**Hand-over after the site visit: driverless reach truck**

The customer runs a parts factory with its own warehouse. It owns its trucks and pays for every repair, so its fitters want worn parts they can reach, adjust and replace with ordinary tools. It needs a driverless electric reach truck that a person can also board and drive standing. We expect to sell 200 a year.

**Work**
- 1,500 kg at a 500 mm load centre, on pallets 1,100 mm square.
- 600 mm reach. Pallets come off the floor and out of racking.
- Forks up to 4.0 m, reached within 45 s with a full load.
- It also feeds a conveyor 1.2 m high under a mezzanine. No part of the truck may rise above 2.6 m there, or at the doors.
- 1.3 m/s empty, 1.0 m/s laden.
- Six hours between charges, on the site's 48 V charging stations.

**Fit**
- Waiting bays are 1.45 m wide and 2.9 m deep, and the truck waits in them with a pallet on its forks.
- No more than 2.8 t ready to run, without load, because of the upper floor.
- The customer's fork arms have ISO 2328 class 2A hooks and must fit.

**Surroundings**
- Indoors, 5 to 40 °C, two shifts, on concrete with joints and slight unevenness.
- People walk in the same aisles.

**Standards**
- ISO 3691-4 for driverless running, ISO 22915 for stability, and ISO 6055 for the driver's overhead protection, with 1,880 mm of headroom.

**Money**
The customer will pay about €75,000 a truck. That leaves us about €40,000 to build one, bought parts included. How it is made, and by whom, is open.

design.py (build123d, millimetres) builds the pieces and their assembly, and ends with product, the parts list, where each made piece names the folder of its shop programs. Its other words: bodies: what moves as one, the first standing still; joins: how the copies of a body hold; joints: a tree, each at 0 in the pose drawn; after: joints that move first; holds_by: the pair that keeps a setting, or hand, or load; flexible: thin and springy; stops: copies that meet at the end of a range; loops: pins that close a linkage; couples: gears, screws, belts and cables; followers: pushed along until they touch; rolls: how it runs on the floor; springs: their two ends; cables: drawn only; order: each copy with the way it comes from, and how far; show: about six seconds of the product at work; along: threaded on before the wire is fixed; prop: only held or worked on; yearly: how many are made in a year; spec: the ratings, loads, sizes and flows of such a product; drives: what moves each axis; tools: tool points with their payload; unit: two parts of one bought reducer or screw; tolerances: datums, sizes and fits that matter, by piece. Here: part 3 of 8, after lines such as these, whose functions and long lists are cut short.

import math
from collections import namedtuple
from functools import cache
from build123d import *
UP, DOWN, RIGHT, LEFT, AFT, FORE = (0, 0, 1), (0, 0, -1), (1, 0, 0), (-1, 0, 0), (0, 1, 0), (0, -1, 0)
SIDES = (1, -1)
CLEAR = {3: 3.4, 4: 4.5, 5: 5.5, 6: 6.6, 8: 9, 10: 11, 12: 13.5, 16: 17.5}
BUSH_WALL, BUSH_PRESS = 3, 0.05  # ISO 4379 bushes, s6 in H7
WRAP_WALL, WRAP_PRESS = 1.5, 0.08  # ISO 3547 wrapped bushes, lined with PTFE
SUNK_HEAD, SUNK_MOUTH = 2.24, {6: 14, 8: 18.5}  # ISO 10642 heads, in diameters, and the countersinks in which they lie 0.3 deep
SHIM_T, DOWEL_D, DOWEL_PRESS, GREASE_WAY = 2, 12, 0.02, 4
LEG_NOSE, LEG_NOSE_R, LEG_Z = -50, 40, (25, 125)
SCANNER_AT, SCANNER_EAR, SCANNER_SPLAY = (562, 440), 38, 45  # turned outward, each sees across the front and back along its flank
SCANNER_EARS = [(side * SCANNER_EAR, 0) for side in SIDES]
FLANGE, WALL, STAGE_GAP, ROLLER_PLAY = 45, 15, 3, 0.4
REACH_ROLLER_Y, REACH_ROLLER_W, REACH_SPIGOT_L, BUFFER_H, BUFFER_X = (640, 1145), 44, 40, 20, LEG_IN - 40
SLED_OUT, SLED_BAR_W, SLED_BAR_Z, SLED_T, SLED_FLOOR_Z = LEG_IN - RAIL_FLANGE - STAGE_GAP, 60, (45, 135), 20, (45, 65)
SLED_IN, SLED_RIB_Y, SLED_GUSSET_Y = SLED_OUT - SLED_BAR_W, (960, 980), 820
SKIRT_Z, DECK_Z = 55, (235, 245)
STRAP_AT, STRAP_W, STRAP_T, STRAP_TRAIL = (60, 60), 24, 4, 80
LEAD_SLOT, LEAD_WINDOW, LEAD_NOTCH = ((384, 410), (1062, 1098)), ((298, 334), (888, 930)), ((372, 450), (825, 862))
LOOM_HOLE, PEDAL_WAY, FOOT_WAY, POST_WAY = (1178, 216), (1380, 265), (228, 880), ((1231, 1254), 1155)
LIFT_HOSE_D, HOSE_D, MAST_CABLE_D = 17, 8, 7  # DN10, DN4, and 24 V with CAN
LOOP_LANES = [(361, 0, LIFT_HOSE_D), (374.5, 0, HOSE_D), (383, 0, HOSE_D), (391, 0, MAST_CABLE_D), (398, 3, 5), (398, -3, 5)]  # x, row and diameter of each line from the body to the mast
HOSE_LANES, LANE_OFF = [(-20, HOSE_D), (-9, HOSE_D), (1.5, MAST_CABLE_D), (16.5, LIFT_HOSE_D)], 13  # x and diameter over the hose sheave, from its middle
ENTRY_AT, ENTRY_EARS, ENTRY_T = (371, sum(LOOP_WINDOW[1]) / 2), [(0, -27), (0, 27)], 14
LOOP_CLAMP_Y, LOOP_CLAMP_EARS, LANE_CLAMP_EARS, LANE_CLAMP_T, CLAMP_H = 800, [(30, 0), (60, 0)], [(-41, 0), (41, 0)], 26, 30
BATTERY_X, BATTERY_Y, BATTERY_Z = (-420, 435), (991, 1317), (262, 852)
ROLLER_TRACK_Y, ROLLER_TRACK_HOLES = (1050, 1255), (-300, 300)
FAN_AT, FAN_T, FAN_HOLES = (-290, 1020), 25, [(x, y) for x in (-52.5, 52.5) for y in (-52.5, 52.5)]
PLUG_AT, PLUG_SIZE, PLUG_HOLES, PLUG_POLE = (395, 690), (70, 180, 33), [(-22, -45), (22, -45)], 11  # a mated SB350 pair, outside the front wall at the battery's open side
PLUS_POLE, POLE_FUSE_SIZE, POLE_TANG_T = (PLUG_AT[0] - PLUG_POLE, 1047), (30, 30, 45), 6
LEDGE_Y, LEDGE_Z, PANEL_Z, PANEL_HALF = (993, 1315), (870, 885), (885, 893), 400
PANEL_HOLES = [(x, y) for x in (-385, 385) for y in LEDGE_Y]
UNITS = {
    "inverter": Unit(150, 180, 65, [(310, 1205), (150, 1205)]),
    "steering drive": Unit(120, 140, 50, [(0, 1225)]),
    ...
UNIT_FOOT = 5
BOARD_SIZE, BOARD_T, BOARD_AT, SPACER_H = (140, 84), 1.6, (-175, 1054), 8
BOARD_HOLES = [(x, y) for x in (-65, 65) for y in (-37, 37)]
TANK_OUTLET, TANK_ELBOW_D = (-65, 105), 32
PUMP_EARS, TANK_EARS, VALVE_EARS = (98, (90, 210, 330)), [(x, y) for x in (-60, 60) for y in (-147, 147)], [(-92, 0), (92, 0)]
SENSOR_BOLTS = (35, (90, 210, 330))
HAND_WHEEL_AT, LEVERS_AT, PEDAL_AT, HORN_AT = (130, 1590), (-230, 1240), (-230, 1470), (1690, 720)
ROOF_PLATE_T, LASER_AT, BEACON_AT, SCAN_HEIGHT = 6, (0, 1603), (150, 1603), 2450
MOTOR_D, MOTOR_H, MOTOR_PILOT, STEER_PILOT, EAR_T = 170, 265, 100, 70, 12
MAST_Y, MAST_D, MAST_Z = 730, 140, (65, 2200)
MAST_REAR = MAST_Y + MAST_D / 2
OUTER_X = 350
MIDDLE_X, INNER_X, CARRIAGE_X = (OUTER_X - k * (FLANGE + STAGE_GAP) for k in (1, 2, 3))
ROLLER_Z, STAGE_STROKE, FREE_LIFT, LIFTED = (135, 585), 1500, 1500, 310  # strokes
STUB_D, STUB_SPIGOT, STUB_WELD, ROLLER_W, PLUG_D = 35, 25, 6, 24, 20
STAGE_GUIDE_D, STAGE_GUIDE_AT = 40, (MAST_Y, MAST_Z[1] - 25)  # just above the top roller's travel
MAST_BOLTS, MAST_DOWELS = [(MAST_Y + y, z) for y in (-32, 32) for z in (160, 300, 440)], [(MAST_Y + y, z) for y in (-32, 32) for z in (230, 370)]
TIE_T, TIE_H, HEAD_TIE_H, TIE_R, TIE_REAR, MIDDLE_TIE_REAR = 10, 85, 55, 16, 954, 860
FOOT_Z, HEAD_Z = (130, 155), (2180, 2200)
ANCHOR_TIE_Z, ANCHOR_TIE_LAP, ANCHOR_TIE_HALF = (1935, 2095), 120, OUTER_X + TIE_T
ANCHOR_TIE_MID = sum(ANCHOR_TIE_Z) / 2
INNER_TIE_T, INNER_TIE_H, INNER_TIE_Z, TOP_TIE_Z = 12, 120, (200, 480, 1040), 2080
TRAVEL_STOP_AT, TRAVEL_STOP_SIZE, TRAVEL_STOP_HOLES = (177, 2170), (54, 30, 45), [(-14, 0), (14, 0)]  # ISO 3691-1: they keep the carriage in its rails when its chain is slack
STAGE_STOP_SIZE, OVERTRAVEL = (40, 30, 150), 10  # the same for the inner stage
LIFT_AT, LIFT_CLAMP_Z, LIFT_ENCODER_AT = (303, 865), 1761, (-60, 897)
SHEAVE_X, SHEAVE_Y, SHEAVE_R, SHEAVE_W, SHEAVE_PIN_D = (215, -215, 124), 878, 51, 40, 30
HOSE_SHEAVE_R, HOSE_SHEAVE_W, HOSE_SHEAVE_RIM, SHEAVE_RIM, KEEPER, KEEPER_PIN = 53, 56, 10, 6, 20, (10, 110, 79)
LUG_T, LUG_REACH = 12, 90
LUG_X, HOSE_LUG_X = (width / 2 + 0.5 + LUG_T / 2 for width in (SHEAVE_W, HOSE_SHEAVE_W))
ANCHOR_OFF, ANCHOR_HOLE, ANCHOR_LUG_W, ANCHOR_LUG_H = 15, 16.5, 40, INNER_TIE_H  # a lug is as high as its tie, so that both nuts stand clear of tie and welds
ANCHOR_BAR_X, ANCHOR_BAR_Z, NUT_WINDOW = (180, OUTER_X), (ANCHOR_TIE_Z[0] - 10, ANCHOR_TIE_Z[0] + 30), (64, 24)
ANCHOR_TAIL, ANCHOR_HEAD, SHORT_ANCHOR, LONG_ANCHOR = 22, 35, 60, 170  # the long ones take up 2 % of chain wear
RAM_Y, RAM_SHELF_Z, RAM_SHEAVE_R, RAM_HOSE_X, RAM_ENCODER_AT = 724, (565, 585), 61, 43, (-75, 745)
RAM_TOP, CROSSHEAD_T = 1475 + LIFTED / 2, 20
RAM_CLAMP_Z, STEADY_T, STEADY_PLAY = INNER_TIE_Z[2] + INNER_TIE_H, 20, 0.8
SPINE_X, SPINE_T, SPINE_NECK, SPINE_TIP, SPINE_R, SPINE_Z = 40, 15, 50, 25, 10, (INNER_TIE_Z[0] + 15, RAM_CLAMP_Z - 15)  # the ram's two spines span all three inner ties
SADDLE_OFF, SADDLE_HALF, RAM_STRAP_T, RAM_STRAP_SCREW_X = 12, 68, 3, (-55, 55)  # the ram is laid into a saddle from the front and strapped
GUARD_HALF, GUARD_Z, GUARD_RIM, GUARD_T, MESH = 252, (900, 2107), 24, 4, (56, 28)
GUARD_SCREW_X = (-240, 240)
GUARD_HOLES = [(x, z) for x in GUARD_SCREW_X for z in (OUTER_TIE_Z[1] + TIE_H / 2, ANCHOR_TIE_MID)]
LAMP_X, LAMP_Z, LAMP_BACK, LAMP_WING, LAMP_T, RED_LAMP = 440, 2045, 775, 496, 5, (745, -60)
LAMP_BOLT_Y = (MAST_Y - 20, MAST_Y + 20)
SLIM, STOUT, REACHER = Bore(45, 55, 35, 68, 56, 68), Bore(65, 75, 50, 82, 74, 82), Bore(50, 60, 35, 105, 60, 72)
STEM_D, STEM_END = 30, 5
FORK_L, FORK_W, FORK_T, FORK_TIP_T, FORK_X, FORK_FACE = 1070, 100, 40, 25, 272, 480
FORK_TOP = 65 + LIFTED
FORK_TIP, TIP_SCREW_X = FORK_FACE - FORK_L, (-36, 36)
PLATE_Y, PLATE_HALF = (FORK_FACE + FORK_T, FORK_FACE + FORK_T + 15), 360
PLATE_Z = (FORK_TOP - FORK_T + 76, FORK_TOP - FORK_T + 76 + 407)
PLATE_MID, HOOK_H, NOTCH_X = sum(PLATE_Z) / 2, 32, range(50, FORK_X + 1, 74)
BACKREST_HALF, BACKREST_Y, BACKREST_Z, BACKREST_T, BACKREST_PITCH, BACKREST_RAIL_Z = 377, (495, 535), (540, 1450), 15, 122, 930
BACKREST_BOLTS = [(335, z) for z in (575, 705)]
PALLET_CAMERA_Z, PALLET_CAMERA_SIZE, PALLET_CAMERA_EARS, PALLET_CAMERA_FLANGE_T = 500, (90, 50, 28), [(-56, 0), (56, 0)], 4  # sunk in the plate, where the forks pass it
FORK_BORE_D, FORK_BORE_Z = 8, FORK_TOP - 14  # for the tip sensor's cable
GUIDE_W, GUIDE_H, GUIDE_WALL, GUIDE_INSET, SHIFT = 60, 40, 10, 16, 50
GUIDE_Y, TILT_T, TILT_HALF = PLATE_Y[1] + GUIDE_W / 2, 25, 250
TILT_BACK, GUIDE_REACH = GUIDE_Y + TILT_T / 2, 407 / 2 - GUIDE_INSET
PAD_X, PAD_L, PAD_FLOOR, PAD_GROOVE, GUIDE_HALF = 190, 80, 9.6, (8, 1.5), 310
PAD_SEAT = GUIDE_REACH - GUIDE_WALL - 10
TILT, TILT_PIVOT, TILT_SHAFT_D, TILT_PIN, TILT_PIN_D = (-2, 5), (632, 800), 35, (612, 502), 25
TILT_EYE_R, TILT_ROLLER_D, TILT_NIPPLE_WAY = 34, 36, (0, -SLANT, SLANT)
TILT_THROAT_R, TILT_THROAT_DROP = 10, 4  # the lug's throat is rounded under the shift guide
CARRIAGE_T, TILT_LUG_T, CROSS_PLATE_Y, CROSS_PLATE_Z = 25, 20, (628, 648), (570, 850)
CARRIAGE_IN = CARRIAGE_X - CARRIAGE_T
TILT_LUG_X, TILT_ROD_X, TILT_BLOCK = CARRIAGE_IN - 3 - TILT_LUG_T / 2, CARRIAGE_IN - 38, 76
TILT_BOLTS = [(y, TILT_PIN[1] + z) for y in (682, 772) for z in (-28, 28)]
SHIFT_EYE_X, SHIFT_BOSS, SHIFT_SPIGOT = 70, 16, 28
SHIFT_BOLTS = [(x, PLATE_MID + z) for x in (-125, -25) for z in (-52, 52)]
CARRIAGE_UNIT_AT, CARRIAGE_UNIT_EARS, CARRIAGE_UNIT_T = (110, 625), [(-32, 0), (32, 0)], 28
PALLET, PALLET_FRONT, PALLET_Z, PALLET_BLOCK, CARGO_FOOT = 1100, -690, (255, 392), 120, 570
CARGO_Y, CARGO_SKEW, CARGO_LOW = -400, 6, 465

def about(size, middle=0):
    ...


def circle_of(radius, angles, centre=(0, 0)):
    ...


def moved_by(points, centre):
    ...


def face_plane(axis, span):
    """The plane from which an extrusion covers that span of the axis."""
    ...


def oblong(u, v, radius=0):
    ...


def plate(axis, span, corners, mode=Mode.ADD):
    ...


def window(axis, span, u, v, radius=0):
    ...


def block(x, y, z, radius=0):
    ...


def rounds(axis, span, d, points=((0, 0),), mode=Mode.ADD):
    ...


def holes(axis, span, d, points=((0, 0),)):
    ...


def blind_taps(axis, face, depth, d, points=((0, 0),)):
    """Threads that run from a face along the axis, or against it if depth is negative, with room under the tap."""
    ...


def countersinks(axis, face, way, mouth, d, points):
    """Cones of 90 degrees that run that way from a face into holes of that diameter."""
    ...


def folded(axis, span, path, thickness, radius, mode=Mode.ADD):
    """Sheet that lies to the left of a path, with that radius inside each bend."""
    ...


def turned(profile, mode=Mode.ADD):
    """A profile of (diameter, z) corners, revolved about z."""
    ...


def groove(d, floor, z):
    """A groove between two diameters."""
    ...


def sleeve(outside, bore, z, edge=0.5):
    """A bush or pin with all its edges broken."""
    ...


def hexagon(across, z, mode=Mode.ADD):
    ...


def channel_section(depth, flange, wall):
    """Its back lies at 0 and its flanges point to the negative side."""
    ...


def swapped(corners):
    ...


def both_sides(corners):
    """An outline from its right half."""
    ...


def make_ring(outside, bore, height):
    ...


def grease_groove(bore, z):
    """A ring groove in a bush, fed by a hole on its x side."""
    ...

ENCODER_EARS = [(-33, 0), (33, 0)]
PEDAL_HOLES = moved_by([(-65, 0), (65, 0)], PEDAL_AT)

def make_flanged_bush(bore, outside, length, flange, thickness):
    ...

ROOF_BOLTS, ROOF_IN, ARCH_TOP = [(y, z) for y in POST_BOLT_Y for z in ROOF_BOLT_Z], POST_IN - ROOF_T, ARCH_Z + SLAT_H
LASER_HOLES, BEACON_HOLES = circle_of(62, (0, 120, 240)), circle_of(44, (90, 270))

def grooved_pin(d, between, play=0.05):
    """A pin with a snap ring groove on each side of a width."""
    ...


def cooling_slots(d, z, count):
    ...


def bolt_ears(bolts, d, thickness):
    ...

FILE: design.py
@cache
def make_sled_gusset():
    foot = SLED_BAR_Z[1]
    with BuildPart() as gusset:
        plate("y", about(SLED_T), [(SLED_IN, foot), (SLED_OUT - 8, foot), (SLED_OUT - 8, foot + 12), (SLED_IN + 12, 380), (SLED_IN, 380)])
    return gusset.part


@cache
def make_mast_shim():
    """The mast comes down between the cheeks with this much room. It is shimmed to suit, set plumb, screwed tight, and then reamed for its dowels."""
    span = about(SHIM_T)
    with BuildPart() as shim:
        plate("x", span, oblong(about(100, MAST_Y), (MAST_BOLTS[0][1] - 22, MAST_BOLTS[-1][1] + 22), 4))
        holes("x", span, CLEAR[16], MAST_BOLTS)
        holes("x", span, DOWEL_D + 2, MAST_DOWELS)
    return shim.part


# ---------------------------------------------------------------- mast

def mast_channel(more):
    with BuildPart() as channel:
        plate("z", MAST_Z, channel_section(MAST_D, FLANGE, WALL))
        for d, points in more:
            holes("x", (-WALL, 0), d, moved_by(points, (-MAST_Y, 0)))
        holes("x", (-WALL, 0), CLEAR[8], [(0, STAGE_GUIDE_AT[1])])
        countersinks("x", 0, LEFT, SUNK_MOUTH[8], CLEAR[8], [(0, STAGE_GUIDE_AT[1])])
    return channel.part


@cache
def make_outer_channel():
    return mast_channel([(16, MAST_BOLTS), (DOWEL_D - DOWEL_PRESS, MAST_DOWELS)])


@cache
def make_stage_channel():
    """The stubs are welded in countersinks and ground flush, as the next stage's wear plugs slide over them."""
    with BuildPart() as channel:
        add(mast_channel([(STUB_SPIGOT, [(MAST_Y, z) for z in ROLLER_Z])]))
        countersinks("x", -WALL, RIGHT, STUB_SPIGOT + 2 * STUB_WELD, STUB_SPIGOT, [(0, z) for z in ROLLER_Z])
    return channel.part


def mast_tie(half, rear, taps=(), height=TIE_H):
    with BuildPart() as tie:
        folded("z", (0, height), both_sides([(half, MAST_REAR), (half, rear)]), TIE_T, TIE_R)
        for axis, face, d, points in taps:
            holes(axis, (face - TIE_T, face), d, moved_by(points, (0, height / 2)))
    return tie.part


MIDDLE_TIE_HALF = MIDDLE_X - FLANGE + TIE_T


@cache
def make_outer_tie():
    return mast_tie(OUTER_X, TIE_REAR, [("y", TIE_REAR, 8, [(x, 0) for x in GUARD_SCREW_X]), ("x", OUTER_X, 6, moved_by(LOOP_CLAMP_EARS, (LOOP_CLAMP_Y, 0)))])


@cache
def make_anchor_tie():
    """It carries both stage chains. Its arms lap the channels' backs and are welded all round; a spanner reaches each lock nut through a window."""
    rear, arm, (width, height) = (TIE_REAR - TIE_T, TIE_REAR), (OUTER_X, ANCHOR_TIE_HALF), NUT_WINDOW
    with BuildPart() as tie:
        folded("z", ANCHOR_TIE_Z, both_sides([(ANCHOR_TIE_HALF, MAST_REAR - ANCHOR_TIE_LAP), (ANCHOR_TIE_HALF, TIE_REAR)]), TIE_T, TIE_R)
        for side in SIDES:
            window("y", rear, about(width, side * SHEAVE_X[0]), (ANCHOR_BAR_Z[1], ANCHOR_BAR_Z[1] + height), 10)
            holes("x", sorted(side * x for x in arm), 8, [(y, LAMP_Z) for y in LAMP_BOLT_Y])
        holes("y", rear, 8, [(x, ANCHOR_TIE_MID) for x in GUARD_SCREW_X])
        holes("y", rear, 6, moved_by(LANE_CLAMP_EARS, (SHEAVE_X[2], ANCHOR_TIE_MID)))
    return tie.part


@cache
def make_anchor_bar():
    """It leads the chain's twist into the tie's arm, and hangs below the tie's edge, so that it is welded along its pulled side too. The rated load puts 70 MPa on the worst weld."""
    span, (inner, outer) = about(ANCHOR_BAR_Z[1] - ANCHOR_BAR_Z[0]), ANCHOR_BAR_X
    with BuildPart() as bar:
        plate("z", span, [(inner, -ANCHOR_OFF, 6), (outer, -ANCHOR_OFF), (outer, ANCHOR_OFF, TIE_R), (inner, ANCHOR_OFF)])
        holes("z", span, ANCHOR_HOLE, [(SHEAVE_X[0], 0)])
    return bar.part


@cache
def make_middle_tie():
    return mast_tie(MIDDLE_TIE_HALF, MIDDLE_TIE_REAR)


@cache
def make_head_tie():
    """It stays above the mesh guard."""
    return mast_tie(MIDDLE_TIE_HALF, TIE_REAR, height=HEAD_TIE_H)


def flat_tie(d, points):
    span = (MAST_REAR, MAST_REAR + INNER_TIE_T)
    with BuildPart() as tie:
        block(about(2 * (INNER_X - 12)), span, (0, INNER_TIE_H))
        holes("y", span, d, points)
    return tie.part


@cache
def make_inner_tie():
    return flat_tie(6, moved_by(LANE_CLAMP_EARS, (SHEAVE_X[2], CLAMP_H / 2)))


@cache
def make_top_tie():
    return flat_tie(12, [point for side in SIDES for point in moved_by(TRAVEL_STOP_HOLES, (side * TRAVEL_STOP_AT[0], TRAVEL_STOP_AT[1] - TOP_TIE_Z))])


@cache
def make_travel_stop():
    """Screwed on over the roller plates once the carriage is in."""
    width, depth, height = TRAVEL_STOP_SIZE
    with BuildPart() as stop:
        block(about(width), about(height), (0, depth))
        holes("z", (0, depth), CLEAR[12], TRAVEL_STOP_HOLES)
    return stop.part


@cache
def make_stage_stop():
    """It meets the mast head, should the inner stage hang on its forks while the middle stage sinks."""
    (width, depth, height), front, top = STAGE_STOP_SIZE, MAST_REAR + INNER_TIE_T, HEAD_Z[0] - STAGE_STROKE - OVERTRAVEL
    with BuildPart() as stop:
        block(about(width), (front, front + depth), (top - height, top))
    return stop.part


LIFTS = [(side * LIFT_AT[0], LIFT_AT[1]) for side in SIDES]


@cache
def make_mast_foot():
    inside = OUTER_X - FLANGE
    with BuildPart() as foot:
        plate("z", FOOT_Z, both_sides([(inside - 15, MAST_REAR + 15), (inside, MAST_REAR), (OUTER_X, MAST_REAR), (OUTER_X, TIE_REAR, TIE_R + TIE_T)]))
        holes("z", FOOT_Z, STEM_D + 0.5, LIFTS)
        holes("z", FOOT_Z, 68, [(side * FOOT_WAY[0], FOOT_WAY[1]) for side in SIDES])
        holes("z", FOOT_Z, 5, moved_by(ENCODER_EARS, LIFT_ENCODER_AT))
    return foot.part


@cache
def make_mast_head():
    inside, edge = MIDDLE_X - FLANGE, OUTER_X - 12
    with BuildPart() as head:
        plate("z", HEAD_Z, both_sides([(inside - 16, MAST_REAR + 16), (inside, MAST_REAR), (MIDDLE_X, MAST_REAR), (edge, MAST_REAR + 36, 15), (edge, TIE_REAR - 45, 20), (MIDDLE_TIE_HALF, TIE_REAR, 20)]))
        holes("z", HEAD_Z, CLEAR[16], LIFTS)
    return head.part


@cache
def make_cylinder_steady():
    """It holds the collar, so the tube's weld beads pass it freely."""
    (x, y), span = LIFT_AT, about(12)
    with BuildPart() as steady:
        plate("z", span, [(OUTER_X - FLANGE, MAST_REAR), (OUTER_X, MAST_REAR), (OUTER_X, y + 50, 20), (x - 20, y + 50, 5), (x - 20, MAST_REAR + 20)])
        holes("z", span, SLIM.collar + STEADY_PLAY, [LIFT_AT])
    return steady.part


@cache
def make_anchor_lug():
    """Welded to its tie along both sides."""
    span = (0, ANCHOR_LUG_H)
    with BuildPart() as lug:
        block(about(ANCHOR_LUG_W), about(2 * ANCHOR_OFF), span)
        holes("z", span, ANCHOR_HOLE)
    return lug.part


@cache
def make_chain_anchor(length):
    """Its nut bears at z = 0."""
    with BuildPart() as anchor:
        rounds("z", (-ANCHOR_TAIL, length), 16)
        block(about(30), about(18), (length, length + ANCHOR_HEAD), 2)
    return anchor.part


@cache
def make_sheave_lug():
    """Its pin lies on x, and its root at z = LUG_REACH."""
    span = about(LUG_T)
    with BuildPart() as lug:
        plate("x", span, [(-28, -28, 27), (28, -28, 27), (32, LUG_REACH), (-24, LUG_REACH)])
        holes("x", span, SHEAVE_PIN_D + 0.5)
    return lug.part


@cache
def make_crosshead_lug():
    """Its pin lies on x, and its root at z = -LUG_REACH."""
    span, (d, _, height) = about(LUG_T), KEEPER_PIN
    with BuildPart() as lug:
        plate("x", span, both_sides([(30, -LUG_REACH), (30, 25, 40), (16, height + 17, 14)]))
        holes("x", span, SHEAVE_PIN_D + 0.5)
        holes("x", span, d, [(0, height)])
    return lug.part


@cache
def make_keeper_bar():
    """It leaves a slack chain or hose no room to climb off its sheave."""
    with BuildPart() as bar:
        block(about(SHEAVE_W), about(KEEPER), (-KEEPER, 0))
    return bar.part


@cache
def make_keeper_pin():
    d, length, _ = KEEPER_PIN
    with BuildPart() as pin:
        sleeve(d + 0.08, d - 4, about(length), 0.6)
        window("z", about(length), (0, d), about(1))
    return pin.part


SHEAVE_GRIP, HOSE_GRIP = (2 * x + LUG_T + 0.6 for x in (LUG_X, HOSE_LUG_X))
RAM_HOSE_W = 20
RAM_GRIP = 2 * RAM_HOSE_X + RAM_HOSE_W + 0.6


@cache
def make_sheave_pin():
    return grooved_pin(SHEAVE_PIN_D, SHEAVE_GRIP)


@cache
def make_hose_sheave_pin():
    return grooved_pin(SHEAVE_PIN_D, HOSE_GRIP)


@cache
def make_crosshead_pin():
    return grooved_pin(SHEAVE_PIN_D, RAM_GRIP)


@cache
def make_chain_sheave(radius, chain):
    """A flanged sheave on a sealed bearing; radius is that of the chain's middle."""
    half = SHEAVE_W / 2
    side = [(SHEAVE_PIN_D, half), (42, half), (42, half - 3), (58, half - 3), (58, half - 1), (2 * (radius + SHEAVE_RIM), half - 1), (2 * (radius + SHEAVE_RIM), half - 3.2), (2 * radius - chain - 1, half - 3.6)]
    with BuildPart() as sheave:
        turned(side + [(d, -z) for d, z in side[::-1]])
    return sheave.part


def hose_sheave(radius, flange, width, lanes, abreast=1):
    rim = 2 * (radius + flange)
    with BuildPart() as sheave:
        sleeve(rim, SHEAVE_PIN_D + 0.2, about(width), 0.3)
        for z, d in lanes:
            groove(rim, 2 * radius - d - 1, about(abreast * (d + 0.4), z))
    return sheave.part


@cache
def make_hose_sheave():
    return hose_sheave(HOSE_SHEAVE_R, HOSE_SHEAVE_RIM, HOSE_SHEAVE_W, HOSE_LANES)


@cache
def make_crosshead_hose_sheave():
    return hose_sheave(RAM_SHEAVE_R, SHEAVE_RIM, RAM_HOSE_W, [(0, HOSE_D)], 2)


@cache
def make_ram_shelf():
    """It lies on the spines' shoulders, and its tongue is welded between their necks."""
    tongue = SPINE_X - SPINE_T / 2 - 0.25
    with BuildPart() as shelf:
        block((-98, 55), (RAM_Y - 38, MAST_REAR), RAM_SHELF_Z)
        window("z", RAM_SHELF_Z, (-120, -70), (MAST_REAR - 13, MAST_REAR + 10), 5)  # for the mast cable
        for x in ((-tongue - 20, -tongue), (tongue, tongue + 30)):
            window("z", RAM_SHELF_Z, x, (MAST_REAR - SPINE_NECK - SPINE_R - 5, MAST_REAR + 10), 5)
        holes("z", RAM_SHELF_Z, STEM_D + 0.5, [(0, RAM_Y)])
        holes("z", RAM_SHELF_Z, 5, moved_by(swapped(ENCODER_EARS), RAM_ENCODER_AT))
    return shelf.part


@cache
def make_ram_spine():
    """It carries the ram's shelf, and runs on behind the ram to the tie that anchors the chain."""
    (low, high), seat, front, neck, tip = SPINE_Z, RAM_SHELF_Z[0], RAM_Y - 32, MAST_REAR - SPINE_NECK, MAST_REAR - SPINE_TIP
    with BuildPart() as spine:
        plate("x", about(SPINE_T), [(MAST_REAR, low), (MAST_REAR, high), (tip, high, 8), (neck, INNER_TIE_Z[2], 30), (neck, seat, SPINE_R), (front, seat), (front, INNER_TIE_Z[1], 30), (tip, low, 8)])
    return spine.part


@cache
def make_ram_steady():
    span, face = (RAM_CLAMP_Z, RAM_CLAMP_Z + STEADY_T), RAM_Y + SADDLE_OFF
    with BuildPart() as steady:
        plate("z", span, both_sides([(SADDLE_HALF, face, 2), (SADDLE_HALF, face + 26, 8), (SADDLE_HALF - 14, face + 40, 8), (SADDLE_HALF - 14, MAST_REAR + INNER_TIE_T, 5)]))
        holes("z", span, STOUT.tube + STEADY_PLAY, [(0, RAM_Y)])
        holes("z", span, ANCHOR_HOLE, [(0, RAM_Y + RAM_SHEAVE_R)])
        blind_taps("y", face, 17, 8, [(x, sum(span) / 2) for x in RAM_STRAP_SCREW_X])
    return steady.part


@cache
def make_ram_strap():
    span, ears, bore = about(STEADY_T), (SADDLE_OFF - RAM_STRAP_T, SADDLE_OFF), STOUT.tube + STEADY_PLAY
    with BuildPart() as strap:
        rounds("z", span, bore + 2 * RAM_STRAP_T)
        block(about(bore + 2 * RAM_STRAP_T), (0, SADDLE_OFF), span)
        block(about(2 * SADDLE_HALF), ears, span)
        holes("z", span, bore)
        window("z", span, about(bore), (0, bore))
        window("z", span, about(2 * SADDLE_HALF), (SADDLE_OFF, bore))
        holes("y", ears, CLEAR[8], [(x, 0) for x in RAM_STRAP_SCREW_X])
    return strap.part


@cache
def make_crosshead():
    span = (0, CROSSHEAD_T)
    with BuildPart() as head:
        plate("z", span, [(-85, -10, 6), (-40, -38, 6), (36, -38, 6), (36, 38, 6), (-85, 38, 6)])
        holes("z", span, CLEAR[16])
    return head.part


GUARD_Y = (TIE_REAR, TIE_REAR + GUARD_T)


@cache
def make_guard_frame():
    inside = GUARD_HALF - GUARD_RIM
    with BuildPart() as frame:
        plate("y", GUARD_Y, oblong(about(2 * GUARD_HALF), GUARD_Z, 10))
        window("y", GUARD_Y, about(2 * inside - 12), (GUARD_Z[0] + GUARD_RIM, GUARD_Z[1] - GUARD_RIM), 6)
        holes("y", GUARD_Y, CLEAR[8], GUARD_HOLES)
    return frame.part


@cache
def make_guard_mesh():
    (wide, high), span = MESH, (GUARD_Y[1], GUARD_Y[1] + 2)
    columns, rows, middle = 8, 41, sum(GUARD_Z) / 2
    eyes = [((i - (columns - 1) / 2 + k / 2) * wide, middle + (j - (rows - 1) / 2 + k / 2) * high) for k in (0, 1) for i in range(columns - k) for j in range(rows - k)]
    diamond = [(wide / 2 - 5, 0), (0, high / 2 - 2.5), (5 - wide / 2, 0), (0, 2.5 - high / 2)]
    rim = Wire.make_polygon([c[:2] for c in oblong(about(columns * wide + 10), about(rows * high + 26, middle))])
    return Solid.extrude(face_plane("y", span) * Face(rim, [Wire.make_polygon(moved_by(diamond, eye)) for eye in eyes]), (0, span[0] - span[1], 0))


@cache
def make_lamp_bracket():
    """Drawn about the lamp's height, so that it serves both sides."""
    web, wing = (ANCHOR_TIE_HALF, ANCHOR_TIE_HALF + LAMP_T), (LAMP_WING - LAMP_T, LAMP_WING)
    back = (LAMP_BACK, LAMP_BACK + LAMP_T)
    with BuildPart() as bracket:
        folded("z", about(160), [(LAMP_WING, 725), (LAMP_WING, back[1]), (web[0], back[1]), (web[0], 690)], LAMP_T, 5)
        holes("x", web, CLEAR[8], [(y, 0) for y in LAMP_BOLT_Y])
        holes("y", back, CLEAR[6], [(LAMP_X, z) for z in (-40, 40)])
        holes("y", back, 14, [(LAMP_X, 0)])
        holes("x", wing, 5, [RED_LAMP])
    return bracket.part


# ---------------------------------------------------------------- lift carriage, tilt and side shift

CARRIAGE_ROLLER_Z = [z + LIFTED for z in ROLLER_Z]
CARRIAGE_UNIT_HOLES = [(side * x, z) for side in SIDES for x, z in moved_by(CARRIAGE_UNIT_EARS, CARRIAGE_UNIT_AT)]
TILT_EYE_D, TILT_SCREW_SINK = 46, 14


@cache
def make_roller_plate():
    (y, z), span, front, rear = TILT_PIVOT, about(CARRIAGE_T), CROSS_PLATE_Y[0], MAST_REAR - 8
    low, high = CARRIAGE_ROLLER_Z[0] - 45, CARRIAGE_ROLLER_Z[1] + 55
    with BuildPart() as side:
        plate("x", span, [(front, low, 20), (rear, low, 20), (rear, high, 5), (front, high, 5), (front, z + 48), (y - 34, z + 22, 25), (y - 34, z - 25, 25), (front, z - 65, 30)])
        holes("x", span, STUB_SPIGOT, [(MAST_Y, level) for level in CARRIAGE_ROLLER_Z])
        holes("x", span, TILT_SHAFT_D, [TILT_PIVOT])
        holes("x", span, 12, TILT_BOLTS)
    return side.part


@cache
def make_carriage_tie():
    with BuildPart() as tie:
        plate("y", CROSS_PLATE_Y, oblong(about(2 * CARRIAGE_IN), (0, 95)))
        holes("y", CROSS_PLATE_Y, 6, moved_by(CARRIAGE_UNIT_HOLES, (0, -CROSS_PLATE_Z[0])))
    return tie.part


TILT_GRIP = 2 * CARRIAGE_X + 0.6


@cache
def make_tilt_shaft():
    return grooved_pin(TILT_SHAFT_D, TILT_GRIP)

@cache
def make_tilt_pin():
    with BuildPart() as pin:
        sleeve(TILT_PIN_D - 0.05, 0, about(2 * CARRIAGE_IN - 5), 1)
    return pin.part


@cache
def make_tilt_roller():
    """It rolls in the lug's slot; its flange lies between the lug and the rod's eye."""
    d, bore = TILT_ROLLER_D, TILT_PIN_D + 2 * WRAP_WALL
    with BuildPart() as roller:
        turned([(bore + 1, -2), (d + 5, -2), (d + 6, -1.5), (d + 6, 0), (d, 0), (d, TILT_LUG_T - 0.5), (d - 1, TILT_LUG_T), (bore + 1, TILT_LUG_T), (bore, TILT_LUG_T - 0.5), (bore, -1.5)])
    return roller.part


@cache
def make_tilt_bush():
    with BuildPart() as bush:
        add(make_flanged_bush(TILT_SHAFT_D, TILT_SHAFT_D + 2 * BUSH_WALL + BUSH_PRESS, TILT_LUG_T, 50, 2.3))
        grease_groove(TILT_SHAFT_D, -TILT_LUG_T / 2)
    return bush.part


@cache
def make_tilt_lug():
    (y, z), span, guide, r = TILT_PIVOT, about(TILT_LUG_T), GUIDE_REACH - GUIDE_H - 3, TILT_EYE_R
    (pin_y, pin_z), throat = TILT_PIN, PLATE_MID + guide - TILT_THROAT_DROP
    with BuildPart() as lug:
        plate("x", span, [(TILT_BACK, PLATE_MID - guide), (pin_y + 33, PLATE_MID - guide, 20), (pin_y + 33, pin_z + 30, 20), (pin_y, pin_z + 58, 15), (pin_y, z - 125, 30), (y + r, z - 100, 30),
                          (y + r, z + r, r - 1), (y - r, z + r, r), (y - r, throat, TILT_THROAT_R), (TILT_BACK, throat)])
        holes("x", span, TILT_SHAFT_D + 2 * BUSH_WALL, [TILT_PIVOT])
        with BuildSketch(face_plane("x", span)):
            with Locations(TILT_PIN):
                SlotCenterToCenter(6, TILT_ROLLER_D + 0.3, rotation=90)
        extrude(amount=TILT_LUG_T, mode=Mode.SUBTRACT)
        with Locations(Plane((0, y, z), z_dir=TILT_NIPPLE_WAY)):
            Cylinder(3, r + 1, align=(Align.CENTER, Align.CENTER, Align.MIN), mode=Mode.SUBTRACT)
    return lug.part


@cache
def make_tilt_plate():
    span = about(TILT_T, GUIDE_Y)
    with BuildPart() as frame:
        plate("y", span, oblong(about(2 * TILT_HALF), about(2 * PAD_SEAT + 12, PLATE_MID), 3))
        for x in (-PAD_X, PAD_X):
            for side in SIDES:
                window("y", span, about(PAD_L + 0.4, x), sorted((PLATE_MID + side * PAD_SEAT, PLATE_MID + side * GUIDE_REACH)))
        window("y", span, about(306), about(62, PLATE_MID), 12)
        holes("y", span, 10, SHIFT_BOLTS)
    return frame.part


@cache
def make_slide_pad():
    """It straddles the tilt plate's edge, which lies at z = 0. A groove leads grease from the guide's nipple over its back and down both flanks."""
    width, (cutter, depth) = GUIDE_W - 2 * GUIDE_WALL - 0.4, PAD_GROOVE
    with BuildPart() as pad:
        block(about(PAD_L), about(width), (-20, PAD_FLOOR))
        window("x", about(PAD_L), about(TILT_T + 0.1), (-20, 0))
        window("y", about(width), about(cutter), (PAD_FLOOR - depth, PAD_FLOOR))
        holes("z", (-20, PAD_FLOOR), cutter, [(0, side * (width / 2 + cutter / 2 - depth)) for side in SIDES])
    return pad.part


@cache
def make_shift_guide():
    """Its track is masked from paint and greased: the pads, pressed with 73 kN by the rated load, then slide with 6 to 7 kN."""
    with BuildPart() as guide:
        plate("x", about(2 * GUIDE_HALF), swapped(channel_section(GUIDE_W, GUIDE_H, GUIDE_WALL)))
        holes("z", (-GUIDE_WALL, 0), 6, [(side * PAD_X, 0) for side in SIDES])
    return guide.part


PALLET_CAMERA_HOLES = moved_by(PALLET_CAMERA_EARS, (0, PALLET_CAMERA_Z))


@cache
def make_fork_plate():
    with BuildPart() as carrier:
        plate("y", PLATE_Y, oblong(about(2 * PLATE_HALF), PLATE_Z, 5))
        for side in SIDES:
            window("y", PLATE_Y, sorted((side * 120, side * 290)), about(190, PLATE_MID), 25)
            holes("y", PLATE_Y, 12, [(side * x, z) for x, z in BACKREST_BOLTS])
            for x in NOTCH_X:
                window("y", PLATE_Y, about(16, side * x), (PLATE_Z[1] - 12, PLATE_Z[1]))
        window("y", PLATE_Y, about(PALLET_CAMERA_SIZE[0] + 1), about(PALLET_CAMERA_SIZE[1] + 1, PALLET_CAMERA_Z), 8)
        holes("y", PLATE_Y, 6, PALLET_CAMERA_HOLES)
        holes("y", PLATE_Y, SHIFT_SPIGOT, [(SHIFT_EYE_X, PLATE_MID)])
    return carrier.part


@cache
def make_shift_boss():
    with BuildPart() as boss:
        turned([(16, -12), (SHIFT_SPIGOT - 2.2, -12), (SHIFT_SPIGOT - 0.2, -11), (SHIFT_SPIGOT - 0.2, 0), (38, 0), (38, SHIFT_BOSS - 0.5), (37, SHIFT_BOSS), (16, SHIFT_BOSS)])
    return boss.part


@cache
def make_fork():
    """A forged fork arm with welded hooks, gun-drilled from heel to tip for the sensor's cable."""
    under, back, (low, high) = FORK_TOP - FORK_T, PLATE_Y[0] - 0.1, PLATE_Z
    lip, hook = PLATE_Y[1] + 1.5, PLATE_Y[1] + 22
    with BuildPart() as fork:
        plate("x", about(FORK_W), [(FORK_TIP, FORK_TOP - FORK_TIP_T), (FORK_TIP + 650, under), (back, under, 40), (back, low - 30), (hook, low - 30, 14), (hook, low + 13, 3), (lip, low + 13), (lip, low - 2),
                                   (back, low - 2), (back, high + 4, 1.6), (back + 4.5, high), (lip - 4.5, high), (lip, high + 4, 1.6), (lip, high - 13), (hook, high - 13, 3),
                                   (hook, high + HOOK_H, 14), (FORK_FACE, high + HOOK_H, 25), (FORK_FACE, FORK_TOP, 25), (FORK_TIP, FORK_TOP)])
        holes("z", (high, high + HOOK_H), 16, [(0, sum(PLATE_Y) / 2)])
        blind_taps("y", FORK_TIP, 16, 6, [(x, FORK_TOP - FORK_TIP_T / 2) for x in TIP_SCREW_X])
        holes("y", (FORK_TIP, back), FORK_BORE_D, [(0, FORK_BORE_Z)])
    return fork.part


@cache
def make_fork_lock():
    with BuildPart() as lock:
        turned([(0, -HOOK_H - 10), (12, -HOOK_H - 10), (12, -HOOK_H + 4), (16, -HOOK_H + 4), (16, 0), (12, 0), (12, 22), (32, 24, 2), (32, 36, 5), (0, 36)])
        hexagon(22, (0, 10))
    return lock.part


@cache
def make_backrest_hoop():
    with BuildPart() as hoop:
        folded("y", BACKREST_Y, both_sides([(BACKREST_HALF, BACKREST_Z[0]), (BACKREST_HALF, BACKREST_Z[1])]), BACKREST_T, 32)
    return hoop.part


BACKREST_IN = BACKREST_HALF - BACKREST_T


@cache
def make_backrest_rail():
    with BuildPart() as rail:
        block(about(2 * BACKREST_IN), BACKREST_Y, (BACKREST_RAIL_Z, BACKREST_RAIL_Z + BACKREST_T))
    return rail.part


@cache
def make_backrest_bar():
    with BuildPart() as bar:
        block(about(10), (BACKREST_Y[0] + 5, BACKREST_Y[1] - 5), (BACKREST_RAIL_Z + BACKREST_T, BACKREST_Z[1] - BACKREST_T))
    return bar.part


BACKREST_FOOT_T = 12


@cache
def make_backrest_foot():
    span, x = about(BACKREST_FOOT_T), BACKREST_BOLTS[0][0]
    with BuildPart() as foot:
        plate("y", span, oblong((x - 24, BACKREST_HALF), (BACKREST_Z[0], 740), 6))
        holes("y", span, CLEAR[12], BACKREST_BOLTS)
    return foot.part


@cache
def make_tilt_cylinder():
    y, z = TILT_PIN
    with BuildPart() as case:
        plate("y", (668, MAST_REAR - 12), oblong(about(TILT_BLOCK), about(84, z), 5))
        holes("y", (668, 765), 28, [(0, z)])
        holes("x", about(TILT_BLOCK), CLEAR[12], TILT_BOLTS)
        for side in SIDES:
            holes("x", about(TILT_SCREW_SINK, side * (TILT_BLOCK - TILT_SCREW_SINK) / 2), 20, TILT_BOLTS)
    return case.part


@cache
def make_tilt_rod():
    y, z = TILT_PIN
    with BuildPart() as rod:
        rounds("x", about(25), TILT_EYE_D, [TILT_PIN])
        rounds("y", (y + 15, y + 36), 24, [(0, z)])
        rounds("y", (y + 36, 745), 27.9, [(0, z)])
        holes("x", about(25), TILT_PIN_D, [TILT_PIN])
        holes("z", (z - TILT_EYE_D / 2, z), 8, [(0, y)])
    return rod.part


SHIFT_PISTON = (-88, -68)


@cache
def make_shift_cylinder():
    axis, foot = [(GUIDE_Y, PLATE_MID)], (TILT_BACK, TILT_BACK + 12)
    with BuildPart() as case:
        rounds("x", (-148, 0), 50, axis)
        plate("y", foot, oblong((-140, -10), about(130, PLATE_MID), 8))
        holes("x", (SHIFT_PISTON[0] - SHIFT, SHIFT_PISTON[1] + SHIFT), 40, axis)
        holes("x", (SHIFT_PISTON[1], 0), 22, axis)
        holes("y", foot, CLEAR[10], SHIFT_BOLTS)
    return case.part


SHIFT_EYE_Y = (PLATE_Y[1] + SHIFT_BOSS, PLATE_Y[1] + SHIFT_BOSS + 28)


@cache
def make_shift_rod():
    eye = [(SHIFT_EYE_X, PLATE_MID)]
    with BuildPart() as rod:
        rounds("x", SHIFT_PISTON, 39.9, [(GUIDE_Y, PLATE_MID)])
        rounds("x", (SHIFT_PISTON[1], SHIFT_EYE_X - 10), 21.9, [(GUIDE_Y, PLATE_MID)])
        rounds("y", SHIFT_EYE_Y, 36, eye)
        holes("y", SHIFT_EYE_Y, 16.5, eye)
    return rod.part


# ---------------------------------------------------------------- bought units

def unit_holes(name):
    unit = UNITS[name]
    across = (12 - unit.width / 2, unit.width / 2 - 12) if unit.width >= 120 else (0,)
    return [(x, side * (unit.depth / 2 - 6)) for x in across for side in SIDES]


@cache
def make_unit(name):
    """A controller on its foot plate, with cooling ribs and a keyed socket on top"""
    width, depth, height, _ = UNITS[name]
    with BuildPart() as unit:
        block(about(width), about(depth), (0, UNIT_FOOT), 5)
        block(about(width - 4), about(depth - 26), (UNIT_FOOT, height - 10), 6)
        block(about(min(width - 16, 70)), about(22, depth / 2 - 30), (height - 10, height), 3)
        for k in range(int((depth - 60) // 14)):
            block(about(width - 16), about(4, 22 - depth / 2 + 14 * k), (height - 10, height - 4))
        holes("z", (0, UNIT_FOOT), CLEAR[5], unit_holes(name))
    return unit.part


@cache
def make_controller_panel():
    with BuildPart() as panel:
        block(about(2 * PANEL_HALF), (LEDGE_Y[0] - 9, LEDGE_Y[1] + 9), PANEL_Z, 6)
        window("z", PANEL_Z, *LEAD_SLOT, 8)
        holes("z", PANEL_Z, CLEAR[6], PANEL_HOLES)
        holes("z", PANEL_Z, 5, [p for name, unit in UNITS.items() for place in unit.places for p in moved_by(unit_holes(name), place)])
        holes("z", PANEL_Z, 3, moved_by(BOARD_HOLES, BOARD_AT))
    return panel.part


@cache
def make_valve_driver_board():
    with BuildPart() as board:
        block(about(BOARD_SIZE[0]), about(BOARD_SIZE[1]), (0, BOARD_T))
        holes("z", (0, BOARD_T), 3.2, BOARD_HOLES)
    return board.part


@cache
def make_board_spacer():
    with BuildPart() as spacer:
        rounds("z", (-6, 0), 3)
        hexagon(5.5, (0, SPACER_H))
        holes("z", (1.5, SPACER_H), 3)
    return spacer.part


@cache
def make_battery():
    """24 cells in a steel case, with their caps and links."""
    x, y, (floor, top) = BATTERY_X, BATTERY_Y, BATTERY_Z
    cells = [((x[0] + x[1]) / 2 + (i - 5.5) * 69, (y[0] + y[1]) / 2 + side * 78) for i in range(12) for side in SIDES]
    with BuildPart() as battery:
        block(x, y, BATTERY_Z, 8)
        window("z", (top - 45, top), (x[0] + 6, x[1] - 6), (y[0] + 6, y[1] - 6), 3)
        rounds("z", (top - 45, top - 27), 30, cells)
        with Locations(*[(u + 34.5, v + (45 if k % 4 < 2 else -45), top - 39) for k, (u, v) in enumerate(cells[:-2])]):
            Box(89, 20, 12)
        holes("x", x, 24, [((y[0] + y[1]) / 2 + side * 100, top - 18) for side in SIDES])  # lifting eyes
        window("y", (y[0], y[0] + 6), about(46, PLUG_AT[0]), (LEAD_NOTCH[1][0], top + 10), 6)  # for its leads
        holes("z", (top - 65, top - 45), 10, [PLUS_POLE])
    return battery.part


@cache
def make_battery_fuse():
    """Its tang is screwed onto the plus pole, at the origin, and the lead leaves its front; so no length of lead is unfused"""
    width, depth, height = POLE_FUSE_SIZE
    with BuildPart() as fuse:
        block(about(width), (-12 - depth, -12), (0, height), 4)
        block(about(width - 8), (-12, 11), (0, POLE_TANG_T))
        holes("z", (0, POLE_TANG_T), CLEAR[10])
    return fuse.part


@cache
def make_battery_plug():
    """The truck's half is screwed on; the battery's half, with ribs to grip, is pulled off upward."""
    width, length, height = PLUG_SIZE
    with BuildPart() as plug:
        block(about(width - 8), about(length), (0, height - 4), 4)
        for side in SIDES:
            block(about(width), sorted((side, side * (length / 2 - 22))), (0, height), 3)
        for y in (30, 42, 54):
            window("x", about(width), about(5, y), (height - 2, height))
        holes("z", (0, height), CLEAR[6], PLUG_HOLES)
    return plug.part


@cache
def make_roller_track():
    height = BATTERY_Z[0] - DECK_Z[1]
    with BuildPart() as track:
        block(about(830), about(50), (0, height - 4))
        window("x", about(830), about(42), (4, height))
        rounds("y", about(44), 14, [(x, height - 7) for x in range(-385, 386, 110)])
        holes("z", (0, 4), CLEAR[6], [(x, 0) for x in ROLLER_TRACK_HOLES])
    return track.part


@cache
def make_pump_motor():
    with BuildPart() as motor:
        turned([(0, 0), (156, 0), (156, 40), (146, 40), (146, 200), (156, 200), (156, 255, 5), (0, 255)])
        bolt_ears(PUMP_EARS, 8, EAR_T)
        cooling_slots(156, (208, 242), 18)
        holes("z", (0, 16), 8, [(-36, 0), (36, 0)])
        holes("z", (0, 8), 36.5)
    return motor.part


@cache
def make_gear_pump():
    with BuildPart() as pump:
        block(about(92), about(62), (-14, 0), 20)
        block(about(54), about(84), (-100, -14), 18)
        rounds("z", (0, 6), 36.45)
        rounds("y", about(100), 26, [(0, -62)])
        holes("z", (-14, 0), CLEAR[8], [(-36, 0), (36, 0)])
    return pump.part


@cache
def make_rubber_mount():
    with BuildPart() as mount:
        turned([(0, -8), (8, -8), (8, 0), (25, 0), (25, 3), (22, BUFFER_H / 2), (25, BUFFER_H - 3), (25, BUFFER_H), (8, BUFFER_H), (8, 8), (0, 8)])
    return mount.part


@cache
def make_oil_tank():
    with BuildPart() as tank:
        block(about(196), about(270), (0, 300), 20)
        block(about(150), about(316), (0, 6), 8)
        plate("z", (4, 296), oblong(about(188), about(262), 16), Mode.SUBTRACT)
        rounds("z", (-58, 0), TANK_ELBOW_D, [TANK_OUTLET])  # suction elbow with its strainer
        rounds("z", (300, 345), 90, [(-30, 60)])  # return filter
        rounds("z", (300, 335), 45, [(45, -60)])  # filler and breather
        holes("z", (0, 6), CLEAR[8], TANK_EARS)
    return tank.part


@cache
def make_valve_bank():
    with BuildPart() as bank:
        block(about(160), about(90), (0, 90), 4)
        block(about(206), about(40), (0, 10), 6)
        rounds("z", (90, 150), 34, [(x, y) for x in (-50, 0, 50) for y in (-22, 22)])
        rounds("y", (45, 85), 22, [(20, 45)])  # pressure sensor
        holes("z", (0, 10), CLEAR[8], VALVE_EARS)
    return bank.part


@cache
def make_junction_box():
    with BuildPart() as box:
        block(about(80), about(60), (0, CARRIAGE_UNIT_T), 3)
        holes("z", (0, CARRIAGE_UNIT_T), CLEAR[6], CARRIAGE_UNIT_EARS)
        holes("z", (CARRIAGE_UNIT_T - 8, CARRIAGE_UNIT_T), 11, CARRIAGE_UNIT_EARS)
    return box.part


@cache
def make_carriage_valve():
    with BuildPart() as valve:
        add(make_junction_box())
        rounds("y", (30, 70), 26, [(0, CARRIAGE_UNIT_T / 2)])  # coil
    return valve.part


@cache
def make_fan():
    with BuildPart() as fan:
        block(about(120), about(120), (0, FAN_T), 6)
        holes("z", (0, FAN_T), 114)
        holes("z", (0, FAN_T), CLEAR[4], FAN_HOLES)
        rounds("z", (2, FAN_T), 42)
        with Locations((0, 0, FAN_T - 1.5)), PolarLocations(38, 4):
            Box(40, 5, 3)
        with Locations((0, 0, 11)), PolarLocations(35, 7):
            Box(38, 22, 1.5, rotation=(35, 0, 0))
    return fan.part


@cache
def make_cable_entry():
    with BuildPart() as entry:
        block(about(66), about(76), (0, ENTRY_T), 6)
        holes("z", (0, ENTRY_T), CLEAR[5], ENTRY_EARS)
        for x, row, d in LOOP_LANES:
            holes("z", (0, ENTRY_T), d, [(x - ENTRY_AT[0], row)])
    return entry.part


@cache
def make_loop_clamp():
    span = about(CLAMP_H)
    with BuildPart() as clamp:
        plate("y", span, [(-14, 0), (72, 0), (72, 6), (14, 6, 4), (14, 56, 6), (-14, 56, 6)])
        holes("z", (0, 6), CLEAR[6], LOOP_CLAMP_EARS)
        for x, row, d in LOOP_LANES:
            holes("y", span, d, [(-row, x - OUTER_X)])
    return clamp.part


@cache
def make_lane_clamp():
    span = about(CLAMP_H)
    with BuildPart() as clamp:
        block(about(100), span, (0, LANE_CLAMP_T), 4)
        holes("z", (0, LANE_CLAMP_T), CLEAR[6], LANE_CLAMP_EARS)
        for x, d in HOSE_LANES:
            holes("y", span, d, [(x, LANE_OFF)])
    return clamp.part


@cache
def make_wire_encoder():
    with BuildPart() as encoder:
        block(about(80), about(44), (0, 4), 5)
        block(about(50), about(44), (4, 58), 8)
        rounds("z", (58, 68), 10)
        holes("z", (0, 4), CLEAR[5], ENCODER_EARS)
    return encoder.part


@cache
def make_safety_scanner():
    """Its status display lies sunk in the front, and its blind quarter is at the back."""
    with BuildPart() as scanner:
        block(about(60), about(60), (0, 42), 18)
        fillet(scanner.faces().sort_by(Axis.Z)[-1].edges(), 4)
        block(about(2 * SCANNER_EAR + 14), about(18), (0, 5), 6)
        holes("z", (0, 5), CLEAR[5], SCANNER_EARS)
        window("y", (-30, -27), about(36), about(10, 23), 4)
    return scanner.part


@cache
def make_scanner_window():
    with BuildPart() as hood:
        turned([(0, 42), (40, 42), (46, 72), (46, 78, 3), (0, 78)])
    return hood.part


LASER_FOOT = SCAN_HEIGHT - ARCH_TOP - ROOF_PLATE_T - 24


@cache
def make_navigation_laser():
    with BuildPart() as laser:
        turned([(0, 0), (140, 0), (140, 6), (106, 6), (106, LASER_FOOT, 6), (0, LASER_FOOT)])
        holes("z", (0, 6), CLEAR[6], LASER_HOLES)
    return laser.part


@cache
def make_laser_window():
    with BuildPart() as head:
        turned([(0, LASER_FOOT), (82, LASER_FOOT), (90, LASER_FOOT + 44), (90, LASER_FOOT + 54, 5), (0, LASER_FOOT + 54)])
    return head.part


@cache
def make_beacon():
    with BuildPart() as beacon:
        turned([(0, 0), (102, 0), (102, 6), (72, 6), (66, 85, 20), (0, 85)])
        holes("z", (0, 6), CLEAR[6], BEACON_HOLES)
    return beacon.part


@cache
def make_case(width, height, depth, thread, screws, lens=0):
    """A sealed instrument whose back lies at z = 0, with tapped holes in it."""
    with BuildPart() as case:
        block(about(width), about(height), (0, depth), min(width, height) / 8)
        fillet(case.faces().sort_by(Axis.Z)[-1].edges(), 3)
        holes("z", (0, 12), thread, screws)
        if lens:
            holes("z", (depth - 3, depth), lens, [(-width / 4, 0), (width / 4, 0)])
    return case.part


LAMP_SCREWS, DROP_SCREWS, LAMP_DEPTH = ((0, -40), (0, 40)), ((-15, 0), (15, 0)), 48


@cache
def make_work_lamp():
    with BuildPart() as lamp:
        block(about(92), about(134), (0, LAMP_DEPTH), 14)
        holes("z", (0, 12), 6, LAMP_SCREWS)
    return lamp.part


@cache
def make_lamp_lens():
    with BuildPart() as lens:
        block(about(84), about(126), (LAMP_DEPTH, LAMP_DEPTH + 8), 12)
        fillet(lens.faces().sort_by(Axis.Z)[-1].edges(), 4)
        holes("z", (LAMP_DEPTH + 6, LAMP_DEPTH + 8), 30, [(x, y) for x in (-18, 18) for y in (-38, 0, 38)])
    return lens.part


@cache
def make_red_lamp():
    with BuildPart() as lamp:
        turned([(0, -LAMP_T), (5, -LAMP_T), (5, 0), (52, 0), (52, 34, 22), (0, 34)])
    return lamp.part


@cache
def make_panel_button(head, height):
    """For a 22 mm hole; the panel's face lies at z = 0."""
    with BuildPart() as button:
        turned([(0, -48), (22, -48), (22, 0), (29, 0), (29, 4), (20, 4), (20, height - 12), (head, height - 10), (head, height, 5), (0, height)])
    return button.part


@cache
def make_key_switch():
    with BuildPart() as switch:
        turned([(0, -48), (22, -48), (22, 0), (29, 0), (29, 10, 2), (0, 10)])
        plate("x", about(2.5), [(-5, 10), (5, 10), (5, 18), (12, 22), (12, 40, 8), (-12, 40, 8), (-12, 22), (-5, 18)])
    return switch.part


@cache
def make_button_nut():
    return make_ring(30, 22, 6)


@cache
def make_radio():
    with BuildPart() as radio:
        block(about(56), about(112), (0, 30), 6)
        block(about(30), about(144), (0, 4), 6)
        holes("z", (0, 4), CLEAR[5], [(0, -64), (0, 64)])
    return radio.part


@cache
def make_pallet_camera():
    """Its flange lies behind the fork plate, at z = 0, and its face 1 below the plate's."""
    (width, height, depth), face, flange = PALLET_CAMERA_SIZE, PLATE_Y[1] - PLATE_Y[0] - 1, (-PALLET_CAMERA_FLANGE_T, 0)
    with BuildPart() as camera:
        block(about(width), about(height), (face - depth, face), 8)
        block(about(width + 40), about(height), flange, 8)
        holes("z", (face - 3, face), 22, [(-22, 0), (22, 0)])
        holes("z", flange, CLEAR[6], PALLET_CAMERA_EARS)
    return camera.part


@cache
def make_tip_sensor():
    """Two sprung contact pieces with a photo sensor between them; the fork's tip lies at y = 0."""
    span, screws = about(FORK_TIP_T), [(x, 0) for x in TIP_SCREW_X]
    with BuildPart() as sensor:
        block(about(FORK_W), (-50, 0), span)
        for side in SIDES:
            plate("z", span, [(side * 11, -54), (side * FORK_W / 2, -54), (side * FORK_W / 2, -66), (side * 28, -82), (side * 11, -82)])
        rounds("y", (-54, -50), 8, [(-20, 0), (20, 0)])
        rounds("y", (-70, -50), 14)
        holes("y", (-12, 0), CLEAR[6], screws)
        holes("y", (-82, -12), 11, screws)
    return sensor.part


@cache
def make_proximity_switch():
    with BuildPart() as switch:
        rounds("z", (-17, 0), 12)
        hexagon(17, (0, 4))
    return switch.part


@cache
def make_horn():
    with BuildPart() as horn:
        turned([(0, -6), (6, -6), (6, 0), (40, 0), (40, 16), (84, 20), (84, 30, 3), (30, 34), (0, 34)])
    return horn.part


@cache
def make_earthing_strap():
    """The end that lies on the lower bulkhead; the rest bends and trails."""
    with BuildPart() as strap:
        plate("y", (0, STRAP_T), oblong(about(STRAP_W), (LEG_Z[0] - STRAP_AT[1], 12)))
        holes("y", (0, STRAP_T), CLEAR[6])
    return strap.part


@cache
def make_pedal():
    with BuildPart() as pedal:
        block(about(150), about(120), (0, 5), 10)
        plate("x", about(110), [(-55, 5), (55, 5), (55, 14, 4), (-55, 28, 4)])
        holes("z", (0, 5), CLEAR[6], moved_by(PEDAL_HOLES, (-PEDAL_AT[0], -PEDAL_AT[1])))
    return pedal.part


@cache
def make_levers():
    with BuildPart() as levers:
        block(about(190), about(90), (0, 18), 20)
        fillet(levers.faces().sort_by(Axis.Z)[-1].edges(), 8)
        for x in (-54, -18, 18, 54):
            plate("x", about(16, x), [(-16, 18), (16, 18), (8, 42, 4), (-4, 42, 4)])
        rounds("x", about(44), 26, [(31, 16)])  # travel: forward and back, sprung to the middle
        holes("z", (0, 10), 5, [(-70, 0), (70, 0)])
    return levers.part


@cache
def make_steering_sensor():
    with BuildPart() as sensor:
        turned([(0, 0), (110, 0), (96, 30, 6), (20, 30), (20, 20), (30, 20), (30, 10), (0, 10)])
        holes("z", (0, 12), 5, circle_of(*SENSOR_BOLTS))
    return sensor.part


@cache
def make_hand_wheel():
    with BuildPart() as wheel:
        turned([(0, 10.1), (29.9, 10.1), (29.9, 19.9), (19.9, 19.9), (19.9, 32), (64, 32), (60, 58, 8), (0, 58)])
        turned([(206, 36, 10), (254, 36, 10), (254, 60, 10), (206, 60, 10)])
        with Locations((0, 0, 48)), PolarLocations(68, 3, 90):
            Box(92, 30, 3.5)
        rounds("z", (48, 92), 28, [(0, 86)])
    return wheel.part


# ---------------------------------------------------------------- cargo

PALLET_Y = (PALLET_FRONT, PALLET_FRONT + PALLET)
CARGO_PLACE = Pos(0, CARGO_Y, 0) * Rot(0, 0, CARGO_SKEW)
